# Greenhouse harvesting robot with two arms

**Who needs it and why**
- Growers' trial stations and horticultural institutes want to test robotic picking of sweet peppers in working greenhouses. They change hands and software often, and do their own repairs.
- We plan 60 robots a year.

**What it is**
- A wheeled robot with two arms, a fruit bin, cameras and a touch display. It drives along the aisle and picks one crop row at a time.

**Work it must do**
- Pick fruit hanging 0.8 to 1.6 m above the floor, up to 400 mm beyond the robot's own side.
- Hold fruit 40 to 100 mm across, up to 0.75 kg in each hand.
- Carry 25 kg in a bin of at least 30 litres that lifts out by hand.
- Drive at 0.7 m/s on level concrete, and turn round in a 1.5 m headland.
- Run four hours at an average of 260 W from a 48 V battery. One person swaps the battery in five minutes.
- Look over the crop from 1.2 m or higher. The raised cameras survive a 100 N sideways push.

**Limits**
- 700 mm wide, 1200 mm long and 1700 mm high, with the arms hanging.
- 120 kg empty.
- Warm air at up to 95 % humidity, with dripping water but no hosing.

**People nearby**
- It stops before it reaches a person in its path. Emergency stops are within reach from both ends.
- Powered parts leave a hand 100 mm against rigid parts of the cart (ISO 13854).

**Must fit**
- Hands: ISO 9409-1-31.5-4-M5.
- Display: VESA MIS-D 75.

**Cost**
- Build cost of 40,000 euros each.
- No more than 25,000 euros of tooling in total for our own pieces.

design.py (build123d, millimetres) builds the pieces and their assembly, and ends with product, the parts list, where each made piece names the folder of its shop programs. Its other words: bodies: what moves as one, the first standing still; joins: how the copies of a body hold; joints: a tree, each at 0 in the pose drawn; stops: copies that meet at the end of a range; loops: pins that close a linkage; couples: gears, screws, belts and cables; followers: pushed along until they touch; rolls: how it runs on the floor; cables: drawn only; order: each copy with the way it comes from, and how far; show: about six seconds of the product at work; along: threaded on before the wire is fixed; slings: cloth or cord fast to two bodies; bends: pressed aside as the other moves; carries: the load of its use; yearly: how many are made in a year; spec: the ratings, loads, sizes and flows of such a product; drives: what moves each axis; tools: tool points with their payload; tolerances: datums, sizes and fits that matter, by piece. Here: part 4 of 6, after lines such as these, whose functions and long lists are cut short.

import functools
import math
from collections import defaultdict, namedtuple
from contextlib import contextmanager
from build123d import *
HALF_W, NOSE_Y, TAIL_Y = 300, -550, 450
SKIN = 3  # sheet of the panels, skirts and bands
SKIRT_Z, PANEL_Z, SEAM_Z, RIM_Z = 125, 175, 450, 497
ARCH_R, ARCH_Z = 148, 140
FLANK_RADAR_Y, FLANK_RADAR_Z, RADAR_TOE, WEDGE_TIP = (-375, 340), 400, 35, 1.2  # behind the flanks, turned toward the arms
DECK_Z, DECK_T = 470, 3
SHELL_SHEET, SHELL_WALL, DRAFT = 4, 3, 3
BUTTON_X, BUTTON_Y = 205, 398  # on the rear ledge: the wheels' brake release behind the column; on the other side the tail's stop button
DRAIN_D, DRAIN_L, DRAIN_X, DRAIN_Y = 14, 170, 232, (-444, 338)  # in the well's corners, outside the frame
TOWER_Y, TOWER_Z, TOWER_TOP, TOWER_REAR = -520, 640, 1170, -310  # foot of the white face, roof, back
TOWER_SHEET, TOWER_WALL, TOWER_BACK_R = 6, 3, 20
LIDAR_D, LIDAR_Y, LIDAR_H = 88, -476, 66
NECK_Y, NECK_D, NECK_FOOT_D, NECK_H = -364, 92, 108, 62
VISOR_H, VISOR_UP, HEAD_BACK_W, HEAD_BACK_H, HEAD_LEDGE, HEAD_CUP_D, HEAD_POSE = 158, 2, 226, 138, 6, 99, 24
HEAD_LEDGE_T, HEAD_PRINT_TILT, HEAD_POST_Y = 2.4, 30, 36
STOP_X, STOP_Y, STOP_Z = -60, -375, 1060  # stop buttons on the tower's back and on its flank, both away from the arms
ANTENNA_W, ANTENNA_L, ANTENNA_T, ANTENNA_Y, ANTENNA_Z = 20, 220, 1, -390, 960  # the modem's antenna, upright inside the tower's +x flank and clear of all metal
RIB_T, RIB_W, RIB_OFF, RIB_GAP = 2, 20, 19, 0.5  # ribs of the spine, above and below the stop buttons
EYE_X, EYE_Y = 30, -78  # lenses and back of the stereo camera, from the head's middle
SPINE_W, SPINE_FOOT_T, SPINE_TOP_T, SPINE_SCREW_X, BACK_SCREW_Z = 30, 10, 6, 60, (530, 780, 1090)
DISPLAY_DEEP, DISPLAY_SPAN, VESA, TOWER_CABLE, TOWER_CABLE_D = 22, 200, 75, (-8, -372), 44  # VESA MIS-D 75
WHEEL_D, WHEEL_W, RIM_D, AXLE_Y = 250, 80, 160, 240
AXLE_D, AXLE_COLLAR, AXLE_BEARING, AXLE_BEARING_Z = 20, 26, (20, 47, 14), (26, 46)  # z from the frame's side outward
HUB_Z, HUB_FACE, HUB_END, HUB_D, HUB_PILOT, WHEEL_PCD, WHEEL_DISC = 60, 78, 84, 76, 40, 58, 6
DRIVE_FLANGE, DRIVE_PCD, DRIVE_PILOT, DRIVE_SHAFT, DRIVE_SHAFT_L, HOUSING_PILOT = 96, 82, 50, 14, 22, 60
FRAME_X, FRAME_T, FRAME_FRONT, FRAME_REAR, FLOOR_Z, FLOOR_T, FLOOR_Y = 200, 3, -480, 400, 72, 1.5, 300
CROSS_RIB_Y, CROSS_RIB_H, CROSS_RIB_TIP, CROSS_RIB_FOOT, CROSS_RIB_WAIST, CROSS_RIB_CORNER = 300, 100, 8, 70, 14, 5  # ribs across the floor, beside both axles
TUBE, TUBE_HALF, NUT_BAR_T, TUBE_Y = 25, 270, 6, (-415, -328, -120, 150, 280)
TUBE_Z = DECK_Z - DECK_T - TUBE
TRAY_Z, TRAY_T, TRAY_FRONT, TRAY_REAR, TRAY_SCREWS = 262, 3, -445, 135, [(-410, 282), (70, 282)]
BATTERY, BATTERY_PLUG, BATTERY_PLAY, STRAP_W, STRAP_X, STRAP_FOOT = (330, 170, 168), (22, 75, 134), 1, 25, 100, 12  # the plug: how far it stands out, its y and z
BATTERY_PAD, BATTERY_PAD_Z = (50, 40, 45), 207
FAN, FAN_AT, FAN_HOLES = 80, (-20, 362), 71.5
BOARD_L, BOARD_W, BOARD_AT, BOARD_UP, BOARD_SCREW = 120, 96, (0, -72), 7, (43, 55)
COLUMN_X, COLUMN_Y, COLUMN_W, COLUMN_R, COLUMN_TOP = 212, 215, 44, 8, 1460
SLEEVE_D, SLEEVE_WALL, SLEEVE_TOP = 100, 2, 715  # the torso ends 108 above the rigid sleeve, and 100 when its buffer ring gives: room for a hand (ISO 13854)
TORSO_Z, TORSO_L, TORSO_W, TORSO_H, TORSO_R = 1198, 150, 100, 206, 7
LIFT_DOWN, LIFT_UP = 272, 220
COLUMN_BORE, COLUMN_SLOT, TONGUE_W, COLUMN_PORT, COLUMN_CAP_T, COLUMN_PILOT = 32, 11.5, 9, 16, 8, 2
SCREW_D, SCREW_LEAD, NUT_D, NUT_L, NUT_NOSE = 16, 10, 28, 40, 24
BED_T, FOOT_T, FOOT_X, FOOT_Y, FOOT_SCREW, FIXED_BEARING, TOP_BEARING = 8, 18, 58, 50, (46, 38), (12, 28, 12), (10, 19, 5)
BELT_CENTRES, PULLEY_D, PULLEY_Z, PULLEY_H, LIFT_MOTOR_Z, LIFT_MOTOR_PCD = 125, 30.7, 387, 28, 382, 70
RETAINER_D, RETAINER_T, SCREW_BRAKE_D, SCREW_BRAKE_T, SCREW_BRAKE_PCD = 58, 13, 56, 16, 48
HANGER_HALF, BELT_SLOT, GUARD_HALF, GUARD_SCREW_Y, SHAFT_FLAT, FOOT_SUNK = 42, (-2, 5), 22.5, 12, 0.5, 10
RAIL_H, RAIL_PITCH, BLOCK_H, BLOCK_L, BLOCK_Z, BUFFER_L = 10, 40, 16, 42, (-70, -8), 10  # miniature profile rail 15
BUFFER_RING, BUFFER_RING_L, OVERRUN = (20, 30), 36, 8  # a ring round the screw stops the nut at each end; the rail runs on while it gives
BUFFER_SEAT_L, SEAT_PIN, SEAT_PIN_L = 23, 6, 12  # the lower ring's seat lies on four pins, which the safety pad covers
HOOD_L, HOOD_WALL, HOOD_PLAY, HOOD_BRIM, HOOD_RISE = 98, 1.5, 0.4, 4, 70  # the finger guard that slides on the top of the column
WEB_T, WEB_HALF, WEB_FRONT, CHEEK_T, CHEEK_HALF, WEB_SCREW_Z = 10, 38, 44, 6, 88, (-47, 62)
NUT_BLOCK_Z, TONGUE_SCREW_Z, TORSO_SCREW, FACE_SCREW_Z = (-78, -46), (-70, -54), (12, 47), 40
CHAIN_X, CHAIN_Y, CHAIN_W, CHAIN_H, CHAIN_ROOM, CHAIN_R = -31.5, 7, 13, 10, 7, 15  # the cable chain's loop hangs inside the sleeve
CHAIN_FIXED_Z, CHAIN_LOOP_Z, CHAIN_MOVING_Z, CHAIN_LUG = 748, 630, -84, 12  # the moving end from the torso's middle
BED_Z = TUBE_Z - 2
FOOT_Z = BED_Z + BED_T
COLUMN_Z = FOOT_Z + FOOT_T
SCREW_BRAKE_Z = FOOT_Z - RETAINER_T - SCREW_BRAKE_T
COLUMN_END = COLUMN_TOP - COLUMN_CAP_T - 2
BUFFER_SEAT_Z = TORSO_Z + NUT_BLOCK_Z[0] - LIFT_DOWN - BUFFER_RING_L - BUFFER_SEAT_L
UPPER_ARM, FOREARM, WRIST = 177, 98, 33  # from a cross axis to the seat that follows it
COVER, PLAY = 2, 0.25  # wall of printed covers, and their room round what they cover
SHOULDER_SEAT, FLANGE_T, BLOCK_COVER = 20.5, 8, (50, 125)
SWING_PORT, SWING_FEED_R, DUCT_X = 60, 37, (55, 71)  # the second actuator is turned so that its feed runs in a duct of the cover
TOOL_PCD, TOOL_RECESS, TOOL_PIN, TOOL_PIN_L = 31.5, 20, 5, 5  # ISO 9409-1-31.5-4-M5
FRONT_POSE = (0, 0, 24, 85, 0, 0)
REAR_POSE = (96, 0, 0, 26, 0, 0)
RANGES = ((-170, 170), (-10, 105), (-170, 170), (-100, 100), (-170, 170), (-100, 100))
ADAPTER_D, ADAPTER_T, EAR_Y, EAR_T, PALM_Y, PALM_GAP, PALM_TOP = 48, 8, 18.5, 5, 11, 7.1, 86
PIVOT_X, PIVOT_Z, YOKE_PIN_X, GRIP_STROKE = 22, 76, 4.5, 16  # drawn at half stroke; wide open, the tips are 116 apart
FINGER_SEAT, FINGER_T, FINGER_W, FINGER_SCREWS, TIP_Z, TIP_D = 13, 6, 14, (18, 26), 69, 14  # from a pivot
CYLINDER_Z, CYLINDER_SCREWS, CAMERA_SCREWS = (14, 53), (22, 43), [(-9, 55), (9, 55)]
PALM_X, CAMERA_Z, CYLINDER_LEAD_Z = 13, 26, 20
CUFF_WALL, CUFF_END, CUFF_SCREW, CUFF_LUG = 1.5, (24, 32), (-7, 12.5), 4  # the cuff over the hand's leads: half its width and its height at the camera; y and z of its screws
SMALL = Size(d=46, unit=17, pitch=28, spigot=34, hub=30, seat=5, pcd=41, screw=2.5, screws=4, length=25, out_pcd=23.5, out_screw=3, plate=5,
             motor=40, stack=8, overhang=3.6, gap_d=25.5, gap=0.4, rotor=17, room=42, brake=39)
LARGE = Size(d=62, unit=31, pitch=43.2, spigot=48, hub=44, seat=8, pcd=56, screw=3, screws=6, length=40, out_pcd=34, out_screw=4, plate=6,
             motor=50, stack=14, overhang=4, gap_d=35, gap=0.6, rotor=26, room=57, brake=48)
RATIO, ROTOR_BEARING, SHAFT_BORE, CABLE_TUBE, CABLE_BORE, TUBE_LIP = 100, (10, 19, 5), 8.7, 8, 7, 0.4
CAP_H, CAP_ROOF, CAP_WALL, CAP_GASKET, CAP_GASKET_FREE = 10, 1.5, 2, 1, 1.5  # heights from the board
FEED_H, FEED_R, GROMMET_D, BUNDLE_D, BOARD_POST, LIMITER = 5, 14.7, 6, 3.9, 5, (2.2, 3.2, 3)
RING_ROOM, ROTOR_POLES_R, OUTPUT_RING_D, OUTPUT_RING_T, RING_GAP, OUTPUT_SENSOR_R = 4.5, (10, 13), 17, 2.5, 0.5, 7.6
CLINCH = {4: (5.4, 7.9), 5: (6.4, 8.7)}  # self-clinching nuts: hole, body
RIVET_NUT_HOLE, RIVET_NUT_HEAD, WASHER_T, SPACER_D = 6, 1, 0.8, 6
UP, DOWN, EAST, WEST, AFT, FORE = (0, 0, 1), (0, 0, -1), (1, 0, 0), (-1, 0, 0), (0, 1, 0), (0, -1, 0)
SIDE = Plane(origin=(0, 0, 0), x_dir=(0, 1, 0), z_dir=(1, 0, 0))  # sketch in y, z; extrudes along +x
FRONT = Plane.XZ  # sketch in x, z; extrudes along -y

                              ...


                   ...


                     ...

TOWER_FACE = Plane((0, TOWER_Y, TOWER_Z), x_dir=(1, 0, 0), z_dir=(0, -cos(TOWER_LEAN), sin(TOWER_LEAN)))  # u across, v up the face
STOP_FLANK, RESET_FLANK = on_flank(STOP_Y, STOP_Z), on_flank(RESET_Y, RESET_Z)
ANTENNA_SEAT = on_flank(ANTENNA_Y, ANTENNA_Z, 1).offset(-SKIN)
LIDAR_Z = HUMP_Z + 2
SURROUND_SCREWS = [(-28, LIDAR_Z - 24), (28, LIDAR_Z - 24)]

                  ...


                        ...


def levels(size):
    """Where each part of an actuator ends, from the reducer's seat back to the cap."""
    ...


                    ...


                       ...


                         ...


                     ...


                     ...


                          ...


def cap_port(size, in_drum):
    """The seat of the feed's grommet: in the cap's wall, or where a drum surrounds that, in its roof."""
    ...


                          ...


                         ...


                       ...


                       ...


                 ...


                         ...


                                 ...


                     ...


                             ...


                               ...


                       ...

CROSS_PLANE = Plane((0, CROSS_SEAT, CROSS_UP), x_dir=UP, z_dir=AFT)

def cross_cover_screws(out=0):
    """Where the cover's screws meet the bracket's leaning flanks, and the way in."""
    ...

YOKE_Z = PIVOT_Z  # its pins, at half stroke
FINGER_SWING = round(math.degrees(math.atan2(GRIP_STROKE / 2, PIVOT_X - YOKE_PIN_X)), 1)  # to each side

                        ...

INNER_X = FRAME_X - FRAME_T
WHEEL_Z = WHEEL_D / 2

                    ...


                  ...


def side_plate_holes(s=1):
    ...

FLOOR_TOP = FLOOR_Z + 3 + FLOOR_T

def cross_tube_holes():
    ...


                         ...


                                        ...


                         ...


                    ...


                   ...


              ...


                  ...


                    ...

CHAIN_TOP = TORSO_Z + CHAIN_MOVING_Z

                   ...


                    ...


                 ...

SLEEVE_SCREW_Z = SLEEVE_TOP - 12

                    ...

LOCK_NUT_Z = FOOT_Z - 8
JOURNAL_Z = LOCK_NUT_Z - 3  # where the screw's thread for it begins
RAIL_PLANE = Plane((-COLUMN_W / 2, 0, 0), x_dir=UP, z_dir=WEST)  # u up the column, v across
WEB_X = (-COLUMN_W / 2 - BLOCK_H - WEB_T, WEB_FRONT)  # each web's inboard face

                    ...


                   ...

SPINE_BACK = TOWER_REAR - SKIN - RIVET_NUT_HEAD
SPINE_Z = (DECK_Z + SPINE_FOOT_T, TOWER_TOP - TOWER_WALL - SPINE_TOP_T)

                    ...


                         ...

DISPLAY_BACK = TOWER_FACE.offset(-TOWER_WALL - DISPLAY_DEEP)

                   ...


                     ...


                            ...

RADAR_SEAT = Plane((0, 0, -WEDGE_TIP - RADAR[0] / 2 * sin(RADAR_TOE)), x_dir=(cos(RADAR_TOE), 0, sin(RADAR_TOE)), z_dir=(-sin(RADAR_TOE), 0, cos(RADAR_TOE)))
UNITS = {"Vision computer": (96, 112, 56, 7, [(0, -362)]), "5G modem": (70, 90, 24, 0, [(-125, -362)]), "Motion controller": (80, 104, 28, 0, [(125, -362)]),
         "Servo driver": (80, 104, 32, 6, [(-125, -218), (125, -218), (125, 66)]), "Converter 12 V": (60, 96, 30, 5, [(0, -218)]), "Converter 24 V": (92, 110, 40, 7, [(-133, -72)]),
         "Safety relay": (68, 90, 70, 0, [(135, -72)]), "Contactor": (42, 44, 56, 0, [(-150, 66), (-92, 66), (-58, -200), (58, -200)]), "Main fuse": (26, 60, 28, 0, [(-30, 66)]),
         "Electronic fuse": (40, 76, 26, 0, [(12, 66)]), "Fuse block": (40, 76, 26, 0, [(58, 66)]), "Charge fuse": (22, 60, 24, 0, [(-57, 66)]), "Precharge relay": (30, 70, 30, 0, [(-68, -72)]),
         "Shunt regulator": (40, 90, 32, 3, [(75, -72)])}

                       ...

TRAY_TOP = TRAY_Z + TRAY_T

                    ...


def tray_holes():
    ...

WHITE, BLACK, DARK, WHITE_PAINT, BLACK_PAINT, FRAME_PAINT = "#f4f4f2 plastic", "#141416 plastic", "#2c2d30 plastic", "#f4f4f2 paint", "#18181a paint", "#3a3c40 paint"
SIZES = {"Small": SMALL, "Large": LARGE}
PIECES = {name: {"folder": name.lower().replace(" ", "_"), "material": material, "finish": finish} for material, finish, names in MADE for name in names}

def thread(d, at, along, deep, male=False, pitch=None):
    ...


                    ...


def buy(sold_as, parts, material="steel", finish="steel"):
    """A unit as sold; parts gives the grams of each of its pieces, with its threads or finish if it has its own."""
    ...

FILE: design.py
for kind, size, number, torque, hold, grams in (("Small", SMALL, 11, 0.1, 0.12, (52, 42, 52, 6, 16, 46, 14, 40)), ("Large", LARGE, 17, 0.42, 0.35, (92, 90, 190, 22, 44, 100, 42, 65))):
    buy(f"strain wave reducer size {number}, ratio {RATIO}, cup-type unit with crossed roller bearing and lip seal",
        {f"{kind} output bearing outer": (grams[0], {"finish": "blackened steel"}), f"{kind} output flange": (grams[1], {"threads": threads(output_threads(size))}),
         f"{kind} circular spline": (grams[2], {"finish": "blackened steel"}), f"{kind} flexspline": grams[3], f"{kind} wave generator": grams[4]})
    buy(f"frameless brushless motor {size.motor} x {size.stack}, 24 V, {torque} N m", {f"{kind} stator": (grams[5], {"finish": "copper"}), f"{kind} rotor": grams[6]})
    buy(f"spring-applied brake {size.brake}, 24 V 4 W, {hold} N m, its disc floating on a square hub",
        {f"{kind} brake": (grams[7], {"threads": threads(brake_threads(size))}), f"{kind} brake disc": 6})
for name, number in (("Rotor bearing", 6800), ("Axle bearing", 6204), ("Top bearing", 6800)):
    PIECES.update({f"{name} {side}": {"bought": f"BEARING {number}"} for side in ("inner", "outer")})
buy("encoder magnet ring 26 x 20, 28 poles, on an aluminium hub", {"Rotor encoder ring": 5}, "aluminium", "aluminium")
buy(f"encoder magnet ring {OUTPUT_RING_D} x {OUTPUT_RING_T}, sintered NdFeB N42SH, two poles across, absolute", {"Output encoder ring": 3.3}, finish="blackened steel")
buy("wave spring washer for a 19 mm bearing, free height 1.2", {"Wave washer": (0.3, {"flexible": True})}, "spring steel")
buy("knurled brass compression limiter for M2, 3.2 x 3, set in hot", {"Compression limiter": 0.1}, "brass", "brass")
buy(f"brass hexagon spacer M2 x {BOARD_POST}, male and female", {"Board post": (0.6, {"threads": [thread(2, (0, 0, 0), DOWN, 4, True), thread(2, (0, 0, BOARD_POST), DOWN, 4)]})}, "brass", "brass")
buy(f"push-in EPDM grommet for a {GROMMET_D} mm hole, {CAP_ROOF} mm panel", {"Cap grommet": 0.1}, "rubber EPDM", "black rubber")
buy(f"silicone sleeve {CABLE_BORE} x 4, cut to 4", {"Tube seal": 0.1}, "silicone", "black rubber")
buy(f"micro servo cylinder 24 V 10 W, stroke {GRIP_STROKE}, 100 N, IP65, with self-locking lead screw, encoder and driver",
    {"Grip cylinder": (48, {"finish": BLACK, "threads": threads(cylinder_threads())}), "Grip rod": (4, {"threads": [thread(3, (0, 0, YOKE_Z - 14), UP, 5, True)]})})
buy("diamond locating pin 5, hardened, with a press shank 5 m6 x 5", {"Flange dowel": 1.5})
buy("diamond locating pin 3, hardened, with a press shank 3 m6 x 4", {"Link dowel": 0.4})
buy("slotted spring pin ISO 8752 3 x 10, heavy duty, 6.32 kN", {"Drum pin": (0.33, {"flexible": True})}, "spring steel", "blackened steel")
buy("silicone fingertip cap", {"Fingertip": 2}, "silicone", "black rubber")
buy("short-range depth camera 12 V 2 W, GMSL2 with power over coax", {"Wrist camera": 32}, "aluminium", BLACK)
buy("brushless planetary gear motor 48 V 200 W, ratio 50, 25 N m, with safety encoder and brake 12 V 6 W, 0.6 N m",
    {"Wheel gear motor": (2000, {"finish": BLACK_PAINT, "threads": [thread(6, (x, y, -FRAME_T), DOWN, 8) for x, y in drive_screws()]}), "Wheel gear motor shaft": 55})
buy("wheel 250 x 80, foam-filled tyre on an aluminium rim", {"Tyre": (1150, {"material": "rubber", "finish": "black rubber"}), "Rim": 620}, "aluminium", "#202124 paint")
buy("snap-in hub cap 78, sold with the wheel", {"Hub cap": 9}, "PP", "#202124 plastic")
buy("parallel key DIN6885 A 6 x 6 x 18", {"Hub key": 5})
buy("large washer ISO7093 M8, 24 x 2", {"Hub washer": 6}, finish="zinc steel")
buy(f"ball screw {SCREW_D} x {SCREW_LEAD}, ends machined, with threaded-nose nut",
    {"Ball screw": (1450, {"threads": [thread(12, (0, 0, JOURNAL_Z), UP, FOOT_Z - JOURNAL_Z + 1, True, 1)]}),
     "Ball nut": (140, {"threads": [thread(NUT_NOSE, (0, 0, NUT_BLOCK_Z[1]), DOWN, 12, True, 1.5)]})})
buy("double-row angular contact ball bearing 3001-2RS, 12 x 28 x 12", {"Fixed bearing inner": 10, "Fixed bearing outer": 22})
buy("precision lock nut M12x1", {"Lock nut": (15, {"threads": [thread(12, (0, 0, LOCK_NUT_Z), UP, FOOT_Z - LOCK_NUT_Z, pitch=1)]})}, finish="blackened steel")
for name, bore in (("Screw pulley", 10), ("Motor pulley", 14)):
    buy(f"timing pulley HTD 5M, 20 teeth, bore {bore}", {name: (42, {"threads": [thread(4, (12, 0, PULLEY_H - 4), WEST, 12 - bore / 2)]})}, "aluminium", "aluminium")
buy("timing belt HTD 350-5M-15", {"Belt": 20}, "rubber", "black rubber")
buy("servo motor 60 square, 48 V 200 W, 0.64 N m, with absolute safety encoder and brake 12 V 7 W, 1.3 N m",
    {"Lift motor": (1350, {"finish": BLACK_PAINT, "threads": [thread(5, (x, y, 0), DOWN, 10) for x, y in lift_motor_screws()]}), "Lift motor shaft": 70})
buy("spring-applied brake 56, 12 V 7 W, 1 N m", {"Screw brake": 210, "Screw brake disc": 20})
buy("cable chain 7 x 7, bend radius 15, with end lugs",
    {"Cable chain": (44, {"flexible": True}), "Chain end": (1, {"threads": [thread(3, (CHAIN_X - CHAIN_W / 2, CHAIN_Y + CHAIN_R, CHAIN_TOP + CHAIN_LUG / 2), EAST, 3)]})}, "PA6", BLACK)
buy("slit lip seal strip 24 x 1, self-adhesive", {"Slot seal": (18, {"flexible": True})}, "rubber EPDM", "black rubber")
buy("miniature profile rail 15 with carriage blocks, black-plated",
    {"Lift rail": 648, "Rail block": (60, {"threads": [thread(3, RAIL_PLANE.from_local_coords((u, v, BLOCK_H)), EAST, 4) for u, v in corners(10, 12.5)]})}, finish="blackened steel")
buy("end stop for a 15 mm rail, steel with a rubber face", {"Lift buffer": 16}, finish="blackened steel")
buy(f"polyurethane buffer ring {BUFFER_RING[1]} x {BUFFER_RING[0]} x {BUFFER_RING_L}, 90 Shore A", {"Buffer ring": 17}, "rubber PU", "black rubber")
buy(f"aluminium round spacer {BUFFER_RING[1]} x {BUFFER_RING[0]} x {BUFFER_SEAT_L}, plain", {"Buffer seat": 24}, "aluminium", "aluminium")
buy("pressure-sensitive safety edge 26 x 14, two-channel, self-adhesive", {"Safety edge": 210}, "rubber EPDM", "black rubber")
buy("pressure-sensitive safety edge 26 x 14, two-channel, self-adhesive, 560 long", {"Tail safety edge": 220}, "rubber EPDM", "black rubber")
buy("pressure-sensitive safety bumper 75 deep, skinned polyurethane foam, two-channel, self-adhesive, cut to shape", {"Safety pad": 80}, "foam", "black rubber")
buy("safety radar 60 GHz 12 V 2 W, 100 x 90 degrees, with switchable corridor-shaped fields and two safe outputs", {"Safety radar": 90}, "ABS", BLACK)
buy("stereo depth camera 12 V 3 W, GMSL2 with power over coax", {"Stereo camera": (75, {"threads": [thread(3, (x, EYE_Y, 0), FORE, 6) for x, _ in stereo_screws()]})}, "aluminium", BLACK)
buy("open-frame touch display 13.3 inch, 12 V 10 W", {"Display": (1150, {"threads": [thread(4, (x, y, -TOWER_WALL - DISPLAY_DEEP), UP, 8) for x, y in vesa_screws()]})}, "glass", "#0c0c10 plastic")
buy("depth camera bar 12 V 3 W", {"Depth camera": 230}, "ABS", BLACK)
buy("lidar scanner 12 V 8 W", {"Lidar": (520, {"threads": [thread(4, (x, y - LIDAR_Y, 0), UP, 8) for x, y in lidar_screws()]})}, "aluminium", BLACK)
buy("ultrasonic sensor 12 V 0.3 W", {"Sonar": 18}, "ABS", BLACK)
buy(f"5G strip antenna {ANTENNA_L} x {ANTENNA_W}, 600 to 6000 MHz, 2 x 2 MIMO, with 1.5 m of twin coax and SMA plugs", {"Antenna": 8}, "FR4", BLACK)
buy("board camera 12 V 1 W", {"Nose camera": 25}, "ABS", BLACK)
for name, sold_as, finish in (("Stop button", "emergency stop button 22 mm, 2 NC", "#c8201a plastic"), ("Isolator", "rotary isolator switch 22 mm, 60 V 40 A", BLACK),
                              ("Charging socket", "charging socket 22 mm, 60 V 15 A, with pilot contact and sealing cap", BLACK), ("Push button", "flat push button 22 mm, 2 NO, IP67", BLACK)):
    buy(sold_as, {name: (55, {"threads": [thread(22, (0, 0, 0), DOWN, 14, True, 1.5)]})}, "PA6", finish)
buy("thin panel nut M22x1.5", {"Panel nut": (6, {"threads": [thread(22, (0, 0, 0), DOWN, 3, pitch=1.5)]})}, "brass", "brass")
buy("lithium iron phosphate battery 48 V 30 Ah, with management board, protection and thermistor, a charge port that the charger wakes, and a load shut-off output", {"Battery": 14400}, "ABS", "#27496d plastic")
buy("closed-cell EPDM foam block 50 x 40 x 45, self-adhesive", {"Battery pad": 12}, "foam", "black rubber")
buy("acrylic foam tape 1 mm, adhesive on both sides", {"Display tape": 6}, "foam", "black rubber")
buy(f"acrylic foam tape {ANTENNA_W} x 1, adhesive on both sides, cut to {ANTENNA_L}", {"Antenna tape": 3}, "foam", "black rubber")
buy("bead of elastic polyurethane adhesive", {"Liner bead": 2}, "rubber", "black rubber")
buy("bead of silicone sealant", {"Sleeve bead": 1.5}, "silicone", "black rubber")
buy("closed-cell EPDM foam strip 8 x 3, self-adhesive", {"Hatch gasket": 7}, "foam", "black rubber")
buy("aluminium round spacer M5 x 2, plain, outside 10", {"Hatch spacer": 0.3}, "aluminium", "aluminium")
buy(f"rigid PVC tube {DRAIN_D} x 1, cut to {DRAIN_L}", {"Drain tube": 10}, "PVC", BLACK)
buy("rubber cable collar for a 44 mm hole", {"Cable collar": 16}, "rubber EPDM", "black rubber")

buy("nylon cable bush with barbed ribs, for a 15 mm hole", {"Cable bush": 0.6}, "PA6", BLACK)
buy("blind rivet nut M4, flat head, sheet 0.5-3, steel", {"Rivet nut": (1.1, {"threads": [thread(4, (0, 0, -5.5), DOWN, 4.5)]})}, finish="zinc steel")
buy("aluminium round spacer M3 x 3, plain, outside 6", {"Spacer": 0.16}, "aluminium", "aluminium")
buy("fan 12 V 2 W, 80 x 15, with finger guard and filter mat", {"Fan": 60}, "PBT-GF30", BLACK)
for name, sold_as, grams in (("Vision computer", "vision computer 12 V 40 W, with four GMSL2 camera ports that feed 12 V", 760), ("5G modem", "5G modem 12 V 6 W", 190), ("Motion controller", "motion controller with CAN and inertial sensor, 12 V 5 W", 220),
                             ("Servo driver", "two-axis servo driver 48 V, 15 A peak an axis, with safe torque off, encoder outputs, and brake outputs on their own 12 V feed", 340), ("Converter 12 V", "DC converter 48 V to 12 V, 200 W, with remote on and off", 290),
                             ("Converter 24 V", "DC converter 48 V to 24 V, 800 W, 1200 W for 3 s", 630), ("Contactor", "DC contactor 60 V 50 A with mirror contact, coil 12 V 3 W", 170),
                             ("Safety relay", "programmable two-channel safety controller 12 V 5 W, with safe speed and direction monitor, reset, contactor feedback and timed outputs", 300),
                             ("Precharge relay", "precharge relay 60 V 5 A with a 22 ohm 25 W resistor, coil 12 V", 60), ("Charge fuse", "fuse 58 V 15 A in its holder", 30),
                             ("Shunt regulator", "fused shunt regulator 57 V with a 5 ohm 50 W brake resistor", 180),
                             ("Main fuse", "fuse 58 V 40 A in its holder", 50), ("Fuse block", "six-way block with blade fuses, 32 V", 70),
                             ("Electronic fuse", "three-channel electronic fuse 24 V, 3 to 12 A a channel, with soft start; trips in 1 s at twice its setting", 90)):
    buy(sold_as, {name: grams}, "aluminium", "#5a5e66 paint")
PIECES.update({name: {"bought": sold_as} for name, sold_as in (("Pivot pin", "ISO2338 4x22"), ("Yoke pin", "ISO2338 3x12"), ("Seat pin", f"ISO2338 {SEAT_PIN}x{SEAT_PIN_L}"), ("Standoff", "STANDOFF M3x10"), ("Washer", "ISO7089 M4"))})
PIECES.update({f"Clinch nut M{m}": {"bought": f"CLINCH M{m}"} for m in CLINCH})
PATCH = "nylon patch"  # locks the screws that touch ASA, which thread lock would crack; they are tightened lightly
SCREW_NAMES = {"ISO4762": "Cap screw", "ISO7380": "Button screw", "ISO4026": "Set screw", "TAPPING": "Tapping screw"}


# ======== Layout: where each copy goes, on which body, and in which order ========
PLACES, BODIES = defaultdict(list), defaultdict(list, frame=[])
JOINS, JOINTS, COUPLES, LOOPS, DRIVES, TOOLS, ORDER = [], [], [], [], [], [], []
BENCH = [ORDER]  # the lists of steps that are open
HERE, OVER = Location(), Rot(180, 0, 0)
def lifted(z): return Pos(0, 0, z)
def level(spots, z): return [(x, y, z) for x, y in spots]
def join(how, first, *others): JOINS.extend([first, other, how] for other in others)
def copies(name, piece): return [place * piece for place in PLACES[name]]


@contextmanager
def aside(name):
    """The steps inside are done on the bench; the group is then put as @name."""
    BENCH.append([])
    yield "@" + name
    steps = BENCH.pop()
    BENCH[-1].append({"group": name, "steps": steps})


class Station:
    """A frame on a body; points and directions given to it are its own."""

    def __init__(self, body="frame", frame=HERE):
        self.body, self.frame = body, frame

    def at(self, move=HERE, body=None): return Station(body or self.body, self.frame * (move.location if isinstance(move, Plane) else move))
    def point(self, p=(0, 0, 0)): return [round(v, 4) for v in (self.frame * Pos(*p)).position]
    def way(self, v): return [round(c, 6) for c in (self.frame * Pos(*v)).position - self.frame.position]

    def place(self, name, move=HERE):
        PLACES[name].append(self.at(move).frame)
        BODIES[self.body].append(f"{name}-{len(PLACES[name])}")
        return BODIES[self.body][-1]

    def step(self, put, along=None, travel=40, path=None):
        how = {"path": [self.way(v) for v in path]} if path else {"from": self.way(along), "travel": travel} if along else {}
        BENCH[-1].append({"put": [put] if isinstance(put, str) else list(put), **how})

    def fit(self, name, move=HERE, along=None, travel=40, path=None, **joins):
        copy = self.place(name, move)
        self.step(copy, along, travel, path)
        for how, others in joins.items():
            join(how, copy, *([others] if isinstance(others, str) else others))
        return copy

    def fit_with_nuts(self, name, holes, move=HERE, along=None, travel=40, way=lambda hole: [12 * Vector(hole["along"])], **joins):
        """A sheet piece whose clinch nuts are pressed in on the bench."""
        with aside(f"{name.lower()} {len(PLACES[name]) + 1}") as group:
            copy = self.fit(name, move, **joins)
            for h in (h for h in holes if "nut" in h):
                self.at(move).fit(f"Clinch nut M{h['nut']}", Plane(h["at"], z_dir=h["along"]).offset(h["depth"]), path=way(h), press=copy)
        self.step(group, along, travel)
        return copy

    def screws(self, sold_as, points, out=UP, path=None, lock="thread lock"):
        standard, size = sold_as.split()
        name = f"{SCREW_NAMES[standard]} {size}" + f" with {lock}" * bool(lock)
        PIECES[name] = {"bought": sold_as}
        self.step([self.place(name, Plane(p, z_dir=out)) for p in points], out, float(size.split("x")[1]) + 8, path)

    def bearing(self, name, z, shaft, along, travel=30):
        """Both rings of a bearing; the inner one turns with the shaft's station."""
        rings = shaft.place(f"{name} inner", lifted(z)), self.place(f"{name} outer", lifted(z))
        self.step(rings, along, travel)
        return rings

    def joint(self, name, axis=UP, kind="hinge", body=None, **more):
        JOINTS.append({"name": name, "type": kind, "on": self.body, "moves": body or name, "at": self.point(), "axis": self.way(axis), **more})
        return self.at(body=body or name)

    def panel_unit(self, name, plane, wall):
        self.at(plane).fit(name, along=UP, travel=45)
        self.at(plane).fit("Panel nut", lifted(-wall), DOWN)


WORLD = Station()
RATINGS = {"Small": (5, 11), "Large": (24, 50)}  # N m at the output: rated, peak
Actuator = namedtuple("Actuator", "group face")
DRUM_CAPS = {"Large": "Shoulder actuator cap", "Small": "Neck actuator cap"}


def actuator(case, kind, name, link, turn, axis, span, speed, in_drum):
    """Builds one actuator on the bench; one for a drum is wired and shut there. Gives its group, and the station on its output flange's face."""
    z = levels(SIZES[kind])
    out = case.joint(name, axis, body=link, range=list(span)).at(Rot(0, 0, turn))
    spun = case.joint(f"{name} rotor", axis)
    with aside(f"{name} actuator") as unit:
        housing = case.fit(f"{kind} motor housing")
        front = case.bearing("Rotor bearing", z.front_bearing, spun, DOWN, 50)
        stator = case.fit(f"{kind} stator", along=DOWN, travel=50, glue=housing)
        shaft = spun.fit(f"{kind} rotor shaft", along=DOWN, travel=60, press=front[0])
        rotor = spun.fit(f"{kind} rotor", along=DOWN, glue=shaft)
        rear = case.bearing("Rotor bearing", z.rear_bearing, spun, DOWN)
        case.fit("Wave washer", lifted(z.rear_bearing - 0.5), DOWN, 30)
        case.fit(f"{kind} bearing plate", along=DOWN, travel=30, press=housing)
        disc = spun.place(f"{kind} brake disc", lifted(z.plate))
        case.step([case.place(f"{kind} brake"), disc], DOWN, 25)
        case.screws("ISO4762 M2x10", level(joint_brake_screws(), z.brake), DOWN)
        spun.fit("Rotor encoder ring", lifted(z.rings), DOWN, 15, glue=shaft)
        flange, flexspline, wave = out.place(f"{kind} output flange"), out.place(f"{kind} flexspline"), spun.place(f"{kind} wave generator")
        case.step([case.place(f"{kind} output bearing outer"), case.place(f"{kind} circular spline"), flange, flexspline, wave], UP, 20)
        tube = out.fit(f"{kind} cable tube", along=DOWN, travel=90, glue=flange)
        out.fit("Output encoder ring", lifted(z.rings), DOWN, 15, glue=tube)
        case.fit("Joint driver board", lifted(z.board) * OVER, DOWN, 10)
        case.step([case.place("Board post", Pos(x, y, z.board_back) * OVER) for x, y in driver_screws()], DOWN, 10)
        case.fit(f"{kind} cap gasket", lifted(z.board_back) * OVER, DOWN, 12, glue=housing)
        out.fit("Tube seal", lifted(-3), UP, 20, glue=tube)
        if in_drum:
            shut(case, kind, in_drum)
    join("press", housing, front[1])
    join("press", shaft, rear[0])
    join("glue", shaft, disc, wave)  # retaining compound
    COUPLES.append({"follows": f"{name} rotor", "drive": name, "ratio": -RATIO, "between": [wave, flexspline], "unit": True})
    DRIVES.append({"joint": name, "by": [stator, rotor], "rated": RATINGS[kind][0], "peak": RATINGS[kind][1], "speed": speed, "brake": True})
    return Actuator(unit, out.at(lifted(hub_face(SIZES[kind]))))


def seat(case, kind, unit, **how):
    size = SIZES[kind]
    case.step(unit.group, **how)
    case.screws(f"ISO4762 M{size.screw}x{size.length}", level(case_screws(size), 2.4 + 0.4 * (size is LARGE)))


def shut(case, kind, in_drum=False):
    """The cap goes on when the feed has been threaded through it, and all four plugs are in."""
    size, name = SIZES[kind], DRUM_CAPS[kind] if in_drum else f"{kind} actuator cap"
    heads = level(driver_screws(), levels(size).board_back - BOARD_POST - LIMITER[2])
    with aside(f"{name.lower()} {len(PLACES[name]) + 1}") as group:
        cap = case.fit(name)
        limiters = [case.place("Compression limiter", Pos(*p)) for p in heads]
        case.step(limiters, UP, 10)
        case.at(cap_port(size, in_drum)).fit("Cap grommet", along=UP, travel=6, glue=cap)  # bedded in the sealant that fills it
    join("press", cap, *limiters)
    case.step(group, DOWN, 12)
    case.screws("ISO4762 M2x6", heads, DOWN)


def flange_screws(flange, size): flange.screws(f"ISO4762 M{size.out_screw}x{2 * size.plate}", level(output_screws(size), size.plate))


def dowelled(flange, size, name, move=HERE):
    """A link gets its diamond pin while it lies alone on the press, so that no force goes through a reducer's bearing."""
    link = flange.fit(name, move)
    flange.fit("Link dowel", Pos(*clock_pin(size)), DOWN, 10, press=link)
    return link


def bolt_on(flange, size, name):
    with aside(f"{name.lower()} {len(PLACES[name]) + 1}") as link:
        dowelled(flange, size, name)
    flange.step(link, UP, 20)
    flange_screws(flange, size)


def battery_pad(s, on): WORLD.at(Plane((s * (INNER_X if s > 0 else FRAME_X), 0, BATTERY_PAD_Z), x_dir=AFT, z_dir=(-s, 0, 0))).fit("Battery pad", along=UP, travel=20, glue=on)


def lay_frame():
    with aside("frame weldment") as frame:  # MIG, then powder-coated
        floor = WORLD.fit("Floor")
        for x in (-STRAP_X, STRAP_X):
            WORLD.fit("Battery strap", Pos(x, 0, FLOOR_TOP), UP, weld=floor)
        ribs = [WORLD.at(Pos(0, y, FLOOR_TOP)).fit("Cross rib", FRONT, UP, weld=floor) for y in (-CROSS_RIB_Y, CROSS_RIB_Y)]
        sides = [WORLD.fit_with_nuts(name, side_plate_holes(s), SIDE.offset(x), (s, 0, 0), weld=[floor, *ribs]) for name, s, x in (("Side plate", 1, INNER_X), ("Door side plate", -1, -FRAME_X))]
        for move in (Pos(0, TAIL_Y - 2 * SKIN), Pos(0, NOSE_Y + 2 * SKIN) * Rot(0, 0, 180)):
            WORLD.at(move).fit_with_nuts("End bracket", end_bracket_holes(), along=AFT, travel=120, weld=sides)
        from_the_end = lambda hole: [(0, 0, -4), (math.copysign(30, hole["at"][0]), 0, 0)]
        tubes = [WORLD.fit_with_nuts("Cross tube", cross_tube_holes(), Pos(0, y, TUBE_Z + TUBE / 2), UP, way=from_the_end, weld=sides) for y in TUBE_Y]
        for tube, y in zip(tubes, TUBE_Y[:2]):
            WORLD.fit("Nut bar", Pos(0, y, TUBE_Z - NUT_BAR_T), path=[(0, 0, -5), (0, 40, 0), (0, 0, 80)], weld=tube)
        WORLD.fit("Lift bed", Pos(COLUMN_X, COLUMN_Y, BED_Z), UP, weld=tubes[3:])
        hanger = WORLD.fit("Motor hanger", Pos(COLUMN_X - BELT_CENTRES, COLUMN_Y), UP, 90, weld=tubes[3:])
        WORLD.at(Pos(COLUMN_X - BELT_CENTRES - HANGER_HALF - 3, COLUMN_Y)).fit("Hanger end", SIDE, UP, 90, weld=hanger)
        for s, side in zip((1, -1), sides):
            for y, z in flank_screws(s):
                WORLD.at(Pos(s * FRAME_X, y, z - 14) * Rot(0, 0, 90 - 90 * s)).fit_with_nuts("Panel bracket", panel_bracket_holes(), along=EAST, weld=side)
    WORLD.step(frame)
    battery_pad(1, sides[0])
    for s, side in zip((1, -1), sides):
        for y in (-AXLE_Y, AXLE_Y):
            arch = WORLD.at(Pos(s * FRAME_X, y, ARCH_Z) * Rot(0, 0, 90 - 90 * s))
            bead = arch.fit("Liner bead", along=EAST, travel=110, glue=side)
            arch.fit("Arch liner", along=EAST, travel=110, glue=bead)
        fan = WORLD.at(Plane((s * INNER_X, *FAN_AT), x_dir=AFT, z_dir=(-s, 0, 0)))
        fan.fit("Fan", along=UP)
        WORLD.screws("ISO4762 M4x20", [(s * (INNER_X - 15), y, z) for y, z in fan_screws()], (-s, 0, 0))


def lay_axle(name, s, y):
    case = WORLD.at(Plane((s * FRAME_X, y, WHEEL_Z), x_dir=(0, s, 0), z_dir=(s, 0, 0)))
    wheel, (a, b), width = case.joint(name, (0, 0, s)), AXLE_BEARING_Z, AXLE_BEARING[2]
    with aside(f"{name} axle") as unit:
        housing = case.fit("Axle housing")
        inboard = case.bearing("Axle bearing", a, wheel, DOWN, 50)
        axle = wheel.fit("Axle", along=DOWN, travel=95, press=inboard[0])
        wheel.fit("Axle spacer", lifted(a + width), UP, 50)
        outboard = case.bearing("Axle bearing", b, wheel, UP, 45)
    join("press", housing, inboard[1], outboard[1])
    join("press", axle, outboard[0])
    case.step(unit, UP, 110)
    motor = case.place("Wheel gear motor"), wheel.place("Wheel gear motor shaft")
    case.step(motor, path=[(0, 0, -DRIVE_SHAFT_L - 4), (0, 100, 0)])
    case.screws("ISO4762 M6x25", level(drive_screws(), 12), path=[(0, 0, 130)])
    wheel.fit("Hub key", path=[(10, 0, 0), (0, 0, 70)])
    wheel.fit("Hub", along=UP, travel=60)
    wheel.fit("Hub washer", lifted(HUB_END), UP, 40)
    wheel.screws("ISO4762 M8x16", [(0, 0, HUB_END + 2)], path=[(0, 0, 50)])
    DRIVES.append({"joint": name, "by": list(motor), "rated": 25, "peak": 50, "speed": 360, "brake": True})
    return case, wheel


def lay_electrics():
    with aside("electronics") as unit:
        tray = WORLD.fit_with_nuts("Tray", tray_holes())
        for x, y in board_screws():
            WORLD.fit("Standoff", Pos(x, y, TRAY_Z), DOWN, 15, press=tray)
        WORLD.fit("Power board", Pos(*BOARD_AT, TRAY_TOP + BOARD_UP), UP)
        WORLD.screws("ISO7380 M3x6", level(board_screws(), TRAY_TOP + BOARD_UP + 1.6))
        for name, (*_, spots) in UNITS.items():
            WORLD.step([WORLD.place(name, Pos(x, y, TRAY_TOP)) for x, y in spots], UP, 90)
        WORLD.screws("ISO7380 M4x8", [(x + u, y + v, TRAY_TOP + 2) for name, (*_, spots) in UNITS.items() for x, y in spots for u, v in unit_screws(name)])
    WORLD.step(unit, FORE, TRAY_REAR - NOSE_Y + 10)
    for s in (-1, 1):
        WORLD.screws("ISO7380 M5x10", [(s * FRAME_X, y, z) for y, z in TRAY_SCREWS], (s, 0, 0))


def lay_lift():
    """The column with its screw and motor. Gives the column's station and the torso's."""
    column = WORLD.at(Pos(COLUMN_X, COLUMN_Y))
    torso = column.at(lifted(TORSO_Z)).joint("lift", kind="slide", body="torso", range=[-LIFT_DOWN, LIFT_UP])
    spun, motor = column.joint("lift screw"), column.at(Pos(-BELT_CENTRES, 0, LIFT_MOTOR_Z))
    shaft = motor.joint("lift motor")
    with aside("ball screw set") as screw_set:
        screw, nut = spun.place("Ball screw"), torso.place("Ball nut")
        column.step([screw, nut])
        torso.fit("Nut block", along=DOWN, travel=TORSO_Z - PULLEY_Z)  # screwed onto the nut's nose, with thread lock
    with aside("lift column") as unit:
        foot = column.fit("Column foot")
        fixed = column.bearing("Fixed bearing", FOOT_Z, spun, DOWN)
        column.fit("Bearing retainer", lifted(FOOT_Z - RETAINER_T), DOWN)
        profile = column.fit("Column", along=UP)
        column.screws("ISO4762 M5x35", level(column_ports(), FOOT_Z - RETAINER_T + 5.2), DOWN)
        pins = [column.at(Plane(at, z_dir=inward)).fit("Seat pin", along=DOWN, travel=20, press=profile) for at, inward in seat_pins()]
        with aside("lower buffer") as buffer:
            buffer_seat = column.fit("Buffer seat", lifted(BUFFER_SEAT_Z), rests=pins)
            column.fit("Buffer ring", lifted(BUFFER_SEAT_Z + BUFFER_SEAT_L), UP, glue=buffer_seat)
        column.step(buffer, UP, COLUMN_TOP - BUFFER_SEAT_Z)
        column.step(screw_set, UP, COLUMN_TOP - PULLEY_Z)
        spun.fit("Lock nut", along=DOWN, travel=70)
        column.step([column.place("Screw brake", lifted(SCREW_BRAKE_Z)), spun.place("Screw brake disc", lifted(SCREW_BRAKE_Z))], DOWN, 55)
        column.screws("ISO4762 M3x25", level(brake_screws(), SCREW_BRAKE_Z), DOWN)
        top = column.bearing("Top bearing", COLUMN_END, spun, UP)
        with aside("column cap") as buffered_cap:
            cap = column.fit("Column cap")
            column.fit("Buffer ring", lifted(COLUMN_END - COLUMN_PILOT - BUFFER_RING_L), DOWN, glue=cap)
        column.step(buffered_cap, UP, 60)
        column.screws("ISO7380 M5x16", level(column_ports(), COLUMN_END + COLUMN_CAP_T))
        driven = spun.fit("Screw pulley", lifted(PULLEY_Z), DOWN)
        spun.screws("ISO4026 M4x5", [(10 - SHAFT_FLAT, 0, PULLEY_Z + PULLEY_H - 4)], EAST)
    join("press", screw, fixed[0], top[0])
    join("press", foot, fixed[1])
    column.step(unit, UP, 100)
    column.screws("ISO4762 M8x16", level(corners(*FOOT_SCREW), COLUMN_Z - FOOT_SUNK))
    servo = motor.place("Lift motor"), shaft.place("Lift motor shaft")
    motor.step(servo, path=[(0, 0, -45), (0, 220, 0)])
    motor.screws("ISO7380 M5x12", level(lift_motor_screws(), 3))
    driving = shaft.fit("Motor pulley", lifted(PULLEY_Z - LIFT_MOTOR_Z), UP, 90)
    shaft.screws("ISO4026 M4x5", [(12 - SHAFT_FLAT, 0, PULLEY_Z + PULLEY_H - 4 - LIFT_MOTOR_Z)], EAST)
    belt = column.place("Belt", lifted(PULLEY_Z))
    ORDER.append({"put": [belt], "in_place": "wound"})  # an endless belt, worked over both pulleys with the motor slid inward
    column.fit("Belt guard", along=EAST, travel=160)
    column.screws("ISO7380 M4x10", [(FOOT_X + 3, y, BED_Z + BED_T / 2) for y in (-GUARD_SCREW_Y, GUARD_SCREW_Y)], EAST)
    COUPLES.append({"follows": "lift screw", "drive": "lift", "ratio": -360 / SCREW_LEAD, "between": [screw, nut], "unit": True})
    COUPLES.append({"follows": "lift motor", "drive": "lift screw", "between": [driving, driven], "belt": belt})
    DRIVES.append({"joint": "lift", "by": list(servo), "rated": 340, "peak": 900, "speed": 200, "brake": True})
    return column, torso


def lay_deck(column, torso):
    over_column = COLUMN_TOP - SEAM_Z + 20
    deck = WORLD.fit_with_nuts("Deck", deck_holes(), lifted(DECK_Z - DECK_T), UP, over_column)
    for x, y in drains():
        WORLD.fit("Drain tube", Pos(x, y, DECK_Z - DRAIN_L), UP, DRAIN_L + 10, glue=deck)
    with aside("deck shell") as shell:
        WORLD.fit("Deck shell")
        for name, s in (("Push button", 1), ("Stop button", -1)):
            WORLD.panel_unit(name, Plane.XY.shift_origin((s * BUTTON_X, BUTTON_Y, 0)).offset(RIM_Z), SHELL_WALL)
    WORLD.step(shell, UP, over_column)
    WORLD.step([WORLD.place("Washer", Pos(x, y, DECK_Z + SHELL_WALL)) for x, y in deck_screws()], UP)
    WORLD.screws("ISO7380 M4x12", level(deck_screws(), DECK_Z + SHELL_WALL + WASHER_T), lock=PATCH)
    column.step([column.place("Cable chain"), torso.place("Chain end", lifted(-TORSO_Z))], WEST)
    column.screws("ISO4762 M3x8", [(CHAIN_X + CHAIN_W / 2, 0, CHAIN_FIXED_Z + CHAIN_LUG / 2)], WEST)
    sleeve = column.fit("Sleeve", along=UP, travel=over_column)
    bead = column.place("Sleeve bead", lifted(DECK_Z - DECK_T))
    ORDER.append({"put": [bead], "in_place": "poured"})
    join("glue", bead, sleeve, deck)
    cap = column.fit("Sleeve cap", along=UP, travel=COLUMN_TOP - SLEEVE_TOP + 30)
    column.fit("Safety pad", along=UP, travel=COLUMN_TOP - SLEEVE_TOP + 30, glue=cap)
    column.fit("Slot seal", along=AFT, glue="Column-1")
    column.screws("ISO7380 M4x35", [(0, -SLEEVE_D / 2, SLEEVE_SCREW_Z)], FORE)
    column.fit("Lift rail", along=WEST)
    column.screws("ISO4762 M3x10", [(-COLUMN_W / 2 - 5.5, 0, z) for z in rail_screws()], WEST)
    for z in BLOCK_Z:
        torso.fit("Rail block", lifted(z), UP, COLUMN_TOP - TORSO_Z - z + BLOCK_L)
    column.at(lifted(COLUMN_TOP)).joint("column hood", kind="slide", range=[0, HOOD_RISE]).fit("Column hood", lifted(-COLUMN_TOP), UP, HOOD_L + 10)
    column.step([column.place("Lift buffer", lifted(z)) for z in buffer_spots()], WEST)
    column.screws("ISO4762 M3x10", [(-COLUMN_W / 2 - 5.5, 0, z) for z in buffer_spots()], WEST)


SPEEDS = (90, 90, 120, 120, 180, 180)
AXIS_NAMES = ("shoulder pitch", "shoulder swing", "upper arm roll", "elbow", "forearm roll", "wrist pitch")
LINK_NAMES = ("shoulder", "upper arm", "elbow bracket", "forearm", "wrist bracket", "hand")
ARMS = {"front": (-1, FRONT_POSE), "rear": (1, REAR_POSE)}
CASES, FLANGES = defaultdict(list), defaultdict(list)  # stations of each arm's actuators and links


def arm_actuator(arm, k, case):
    hand, pose = ARMS[arm]
    rest = (0, -SWING_PORT * hand, 90 + 90 * hand, 0, 90, 0)[k]
    unit = actuator(case, "Large" if k < 2 else "Small", f"{arm} {AXIS_NAMES[k]}", f"{arm} {LINK_NAMES[k]}", rest - hand * pose[k], (0, 0, -hand), [a - pose[k] for a in RANGES[k]], SPEEDS[k], k == 0)
    CASES[arm].append(case)
    FLANGES[arm].append(unit.face)
    return unit


def lay_torso(torso):
    torso.fit("Torso web", Pos(WEB_X[0], 0), WEST)
    torso.screws("ISO4762 M3x10", [(WEB_X[0] + 3.2, v, z) for z, v in (*block_screws(), chain_screw())], WEST)
    outside = WEB_HALF + CHEEK_T
    for arm, (hand, _) in ARMS.items():
        case = torso.at(Plane((0, hand * (outside + drum_length(LARGE)), 0), x_dir=DOWN, z_dir=(0, hand, 0)))
        unit = arm_actuator(arm, 0, case)
        with aside(f"{arm} shoulder") as shoulder:
            drum = case.fit("Shoulder drum")
            seat(case, "Large", unit, along=DOWN, travel=110)
            for x, y in drum_pins():
                case.fit("Drum pin", Pos(x, y, -drum_length(LARGE) - CHEEK_T + 1), DOWN, 15, press=drum)
            torso.fit("Torso cheek", FRONT.offset(WEB_HALF if hand < 0 else -outside), (0, -hand, 0))
            torso.screws("ISO7380 M4x14", [(x, hand * WEB_HALF, z) for x, z in drum_screws(LARGE)], (0, -hand, 0))
        torso.step(shoulder, (0, hand, 0))
        if hand < 0:
            torso.fit("Torso web", Pos(WEB_X[1], 0), EAST)
        torso.screws("ISO7380 M5x16", [(x + WEB_T / 2, hand * outside, z) for x in WEB_X for z in WEB_SCREW_Z], (0, hand, 0))
    torso.screws("ISO7380 M4x12", [(0, outside, z) for z in TONGUE_SCREW_Z], AFT)
    for hand, name, move in ((1, "Torso cover", HERE), (-1, "Front torso cover", OVER)):
        torso.fit(name, move, (0, hand, 0), 140)
        torso.screws("ISO7380 M3x10", [(TORSO_SCREW[0], hand * TORSO_W / 2, s * TORSO_SCREW[1]) for s in (-1, 1)], (0, hand, 0))
    torso.fit("Torso face", along=EAST)
    torso.screws("ISO4762 M3x10", [(WEB_FRONT + WEB_T + 4, 0, s * FACE_SCREW_Z) for s in (-1, 1)], EAST)


def cover(link, name, spots, size, sold_as="ISO4762 M3x8", **how):
    link.fit(name, along=UP, travel=60)
    link.screws(sold_as, level(spots, size.plate + 4), **how)


def lay_limb(arm, name, size, length, *further):
    """A limb with its roll actuator and the cross actuator after it. Both are wired and shut before the limb is bolted on, while a driver reaches their caps."""
    root = FLANGES[arm][-1]
    with aside(f"{arm} {name.lower()} limb") as limb:
        dowelled(root, size, name)
        roll = root.at(limb_seat(size, length))
        seat(roll, "Small", arm_actuator(arm, len(CASES[arm]), roll), path=[(0, 0, -7.5), (70, 0, 0)])
        bolt_on(FLANGES[arm][-1], SMALL, "Cross bracket")
        cross = FLANGES[arm][-1].at(CROSS_PLANE)
        seat(cross, "Small", arm_actuator(arm, len(CASES[arm]), cross), along=DOWN, travel=85)
        if further:
            lay_limb(arm, *further)
        else:
            bolt_on(FLANGES[arm][-1], SMALL, "Wrist flange")
        shut(cross, "Small")
        shut(roll, "Small")
    root.step(limb, UP, 70)
    flange_screws(root, size)


def lay_arm(arm):
    """Built on the bench, then hung on the first axis, whose leads go into the second actuator last."""
    hand, flanges = ARMS[arm][0], FLANGES[arm]
    with aside(f"{arm} arm") as limb:
        root = dowelled(flanges[0], LARGE, f"{arm.title()} shoulder bracket")
        flanges[0].fit("Cable bush", lifted(LARGE.plate), UP, 10, press=root)
        swing = flanges[0].at(shoulder_seat(hand))
        seat(swing, "Large", arm_actuator(arm, 1, swing), along=DOWN, travel=85)
        lay_limb(arm, "Upper arm", LARGE, UPPER_ARM, "Forearm", SMALL, FOREARM)
        shoulder, upper, elbow, forearm, wrist, last = flanges
        upper.fit("Cable bush", Pos(limb_bush(UPPER_ARM), 0, LARGE.plate), UP, 10, press=f"Upper arm-{len(PLACES['Upper arm'])}")
        upper.fit("Upper arm inner cover", along=DOWN, travel=60)
        cover(upper, "Upper arm cover", limb_cover_screws(UPPER_ARM), LARGE, "TAPPING 2.9x19", lock=None)
        for cross in (elbow, wrist):
            cross.fit("Cross cover", along=FORE, travel=80)
            for at, along in cross_cover_screws(COVER + PLAY):
                cross.screws("ISO7380 M2.5x6", [at], -Vector(along), [-9 * Vector(along)])
        cover(forearm, "Forearm cover", limb_cover_screws(FOREARM), SMALL)
        cover(last, "Wrist cover", limb_cover_screws(WRIST), SMALL)
        tool = lay_gripper(arm, last.at(Plane((WRIST + FLANGE_T, 0, -limb_axis(SMALL)), x_dir=AFT, z_dir=EAST)))
    shoulder.step(limb, UP, 70)
    flange_screws(shoulder, LARGE)
    shut(swing, "Large")
    cover(shoulder, f"{arm.title()} shoulder cover", shoulder_cover_screws(hand), LARGE)
    return tool

def lay_gripper(arm, tool):
    with aside(f"{arm} adapter") as pinned:
        adapter = tool.fit("Tool adapter")
        tool.fit("Flange dowel", Pos(TOOL_PCD / 2, 0), DOWN, 12, press=adapter)
    tool.step(pinned, UP)
    tool.screws("ISO4762 M5x10", level(circle_of(TOOL_PCD, 4, 45), ADAPTER_T - 5.2))
    slider = tool.at(lifted(YOKE_Z)).joint(f"{arm} grip", DOWN, "slide", f"{arm} yoke", range=[-GRIP_STROKE / 2, GRIP_STROKE / 2]).at(lifted(-YOKE_Z))
    with aside(f"{arm} yoke") as yoked:
        yoke = slider.fit("Yoke")
        for x in (-YOKE_PIN_X, YOKE_PIN_X):
            slider.fit("Yoke pin", Plane((x, -6, YOKE_Z), z_dir=AFT), FORE, 16, press=yoke)
    with aside(f"{arm} cylinder") as pusher:  # the yoke is screwed onto the rod out here, where it can turn
        cylinder = tool.place("Grip cylinder"), slider.place("Grip rod")
        tool.step(cylinder)
        tool.step(yoked, UP, 30)
    with aside(f"{arm} gripper") as gripper:
        palm = tool.fit("Palm")
        tool.step(pusher, UP, 85)
        tool.screws("ISO4762 M2.5x8", [(0, -PALM_Y, z) for z in CYLINDER_SCREWS], FORE)
        for s, side in ((1, "outer"), (-1, "inner")):
            pivot = tool.at(Plane((s * PIVOT_X, 0, PIVOT_Z), x_dir=(s, 0, 0), z_dir=(0, -s, 0)))
            knuckle = pivot.joint(f"{arm} {side} finger", range=[-FINGER_SWING, FINGER_SWING])
            knuckle.fit("Knuckle", along=EAST)
            pivot.fit("Pivot pin", lifted(-PALM_Y), UP, 26, press=palm)
            blade = knuckle.at(Plane((FINGER_SEAT, 0, 0), x_dir=DOWN, z_dir=EAST))
            finger = blade.fit("Finger", along=UP)
            blade.screws("ISO4762 M2.5x10", [(0, v, FINGER_T) for v in FINGER_SCREWS])
            blade.fit("Fingertip", along=AFT, travel=15, glue=finger)
            LOOPS.append({"between": [knuckle.body, slider.body], "type": "slot", "at": tool.point((s * YOKE_PIN_X, 0, YOKE_Z)), "axis": pivot.way(UP), "along": pivot.way(EAST)})
    tool.step(gripper, UP)
    tool.screws("ISO4762 M4x12", [(0, y, ADAPTER_T + EAR_T) for y in (-EAR_Y, EAR_Y)])
    tool.fit("Wrist camera", along=AFT)
    tool.screws("ISO7380 M2.5x6", [(x, PALM_Y + 2, z) for x, z in CAMERA_SCREWS], AFT)
    tool.fit("Gripper cuff", along=AFT, travel=55)
    for s in (-1, 1):
        tool.screws("ISO4762 M2.5x10", [(s * (PALM_X + CUFF_LUG), *CUFF_SCREW)], (s, 0, 0))
    # 2 W at the rod from the motor's 10 W; each fingertip presses with 13 N, and the pair holds three times the fruit's weight
    DRIVES.append({"joint": f"{arm} grip", "by": list(cylinder), "rated": 100, "peak": 150, "speed": 20, "brake": True})  # no brake, but its lead screw locks itself
    TOOLS.append({"on": palm, "at": tool.point((0, 0, PIVOT_Z + TIP_Z)), "payload_kg": 0.75})
    return tool


def lay_tower():
    with aside("spine weldment") as weldment:
        foot = WORLD.fit("Spine foot", lifted(DECK_Z))
        spine = WORLD.fit("Spine", Pos(0, SPINE_BACK - SPINE_W / 2), UP, weld=foot)
        WORLD.fit("Spine top", lifted(SPINE_Z[1]), UP, weld=spine)
        WORLD.fit_with_nuts("Lidar shelf", lidar_shelf_holes(), along=FORE, weld=spine)
        WORLD.fit("Display bracket", along=FORE, weld=spine)
        for z in (STOP_Z - RIB_OFF, STOP_Z + RIB_OFF):
            WORLD.fit("Button rib", lifted(z), WEST, weld=spine)
    with aside("spine") as unit:
        WORLD.step(weldment)
        for z in BACK_SCREW_Z:
            WORLD.at(Plane((0, SPINE_BACK, z), z_dir=AFT)).fit("Rivet nut", along=UP, travel=20, crimp=spine)
        WORLD.fit("Lidar", Pos(0, LIDAR_Y, LIDAR_Z), FORE, 90)
        WORLD.screws("ISO4762 M4x10", level(lidar_screws(), LIDAR_Z - 3), DOWN)
        WORLD.fit("Lidar surround", along=FORE, travel=90)
        WORLD.screws("ISO7380 M4x10", [(x, LIDAR_Y, z) for x, z in SURROUND_SCREWS], FORE, lock=PATCH)
        display = WORLD.at(TOWER_FACE).fit("Display", along=UP)
        WORLD.at(DISPLAY_BACK).screws("ISO7380 M4x8", level(vesa_screws(), -2), DOWN)
        tape = WORLD.at(TOWER_FACE).fit("Display tape", along=UP, glue=display)
    WORLD.step(unit, UP, 120)
    for s in (-1, 1):
        WORLD.screws("ISO4762 M5x45", level([(x, y) for x, y in spine_screws() if s * x > 0], DECK_Z + SPINE_FOOT_T), path=[(0, 0, 53), (s * 100, 0, 0)])
    WORLD.fit("Cable collar", Pos(*TOWER_CABLE, DECK_Z + SPINE_FOOT_T), path=[(0, 0, 25), (120, 0, 0)], press=foot)
    with aside("tower front") as front:
        face = WORLD.fit("Tower face", glue=tape)
        WORLD.at(TOWER_FACE).fit("Depth camera", along=DOWN, glue=face)
    WORLD.step(front, FORE, 240)
    neck_screws = [(x, NECK_Y + y) for x, y in drum_screws(SMALL)]
    WORLD.step([WORLD.place("Spacer", Pos(x, y, TOWER_TOP - TOWER_WALL)) for x, y in neck_screws], UP, 12)  # the neck clamps on these, not on the roof
    case = WORLD.at(Pos(0, NECK_Y, TOWER_TOP + drum_length(SMALL)))
    unit = actuator(case, "Small", "head pan", "head", HEAD_POSE, UP, (-90 - HEAD_POSE, 90 - HEAD_POSE), 120, True)
    head = unit.face
    with aside("neck") as neck:
        mount = case.fit("Neck mount")
        seat(case, "Small", unit, along=DOWN, travel=80)
    WORLD.step(neck, UP)
    WORLD.screws("ISO4762 M3x14", level(neck_screws, SPINE_Z[1]), DOWN)
    WORLD.fit("Neck", along=UP, travel=90, glue=mount)
    with aside("tower rear") as rear:
        back = WORLD.fit("Tower back")
        WORLD.panel_unit("Stop button", Plane((STOP_X, TOWER_REAR, STOP_Z), z_dir=AFT), SKIN)
        WORLD.panel_unit("Stop button", STOP_FLANK, SKIN)
        WORLD.panel_unit("Push button", RESET_FLANK, SKIN)
        wall = WORLD.at(ANTENNA_SEAT)
        wall.fit("Antenna", along=DOWN, glue=wall.fit("Antenna tape", along=DOWN, glue=back))
    WORLD.step(rear, STOP_FLANK.x_dir, 200)  # its flank slides along the ribs
    WORLD.screws("ISO7380 M4x16", [(0, TOWER_REAR, z) for z in BACK_SCREW_Z], AFT, lock=PATCH)
    middle = head.at(lifted(-head_floor()))
    with aside("head cup") as pinned:
        cup = dowelled(head, SMALL, "Head cup", lifted(-head_floor()))
    head.step(pinned, UP)
    chin = middle.fit("Head chin", head_half_lies(-1).inverse(), UP, 120, glue=cup)
    head.fit_with_nuts("Camera bracket", camera_bracket_holes(), lifted(3), UP, 120)
    head.screws("ISO4762 M3x10", level(output_screws(SMALL), 5))
    head.fit("Cable bush", lifted(5), UP, 10, press=cup)
    middle.fit("Stereo camera", along=FORE)
    middle.screws("ISO7380 M3x6", [(x, EYE_Y + 2, 0) for x, _ in stereo_screws()], AFT)
    crown = middle.fit("Head crown", head_half_lies(1).inverse(), UP, glue=chin)
    middle.fit("Visor", along=FORE, travel=120, glue=[crown, chin])
    middle.fit("Head back", along=AFT, travel=100)
    middle.screws("ISO7380 M4x10", [(0, HEAD_POST_Y + 4, 0)], AFT, [(0, 120, 0)])
    return case, middle


def flank_radar(x, y, on):
    wedge = WORLD.at(Plane((x, y, FLANK_RADAR_Z), x_dir=(0, y, 0), z_dir=(x, 0, 0)))
    wedge.at(RADAR_SEAT).fit("Safety radar", along=DOWN, travel=20, glue=wedge.fit("Radar wedge", along=DOWN, glue=on))
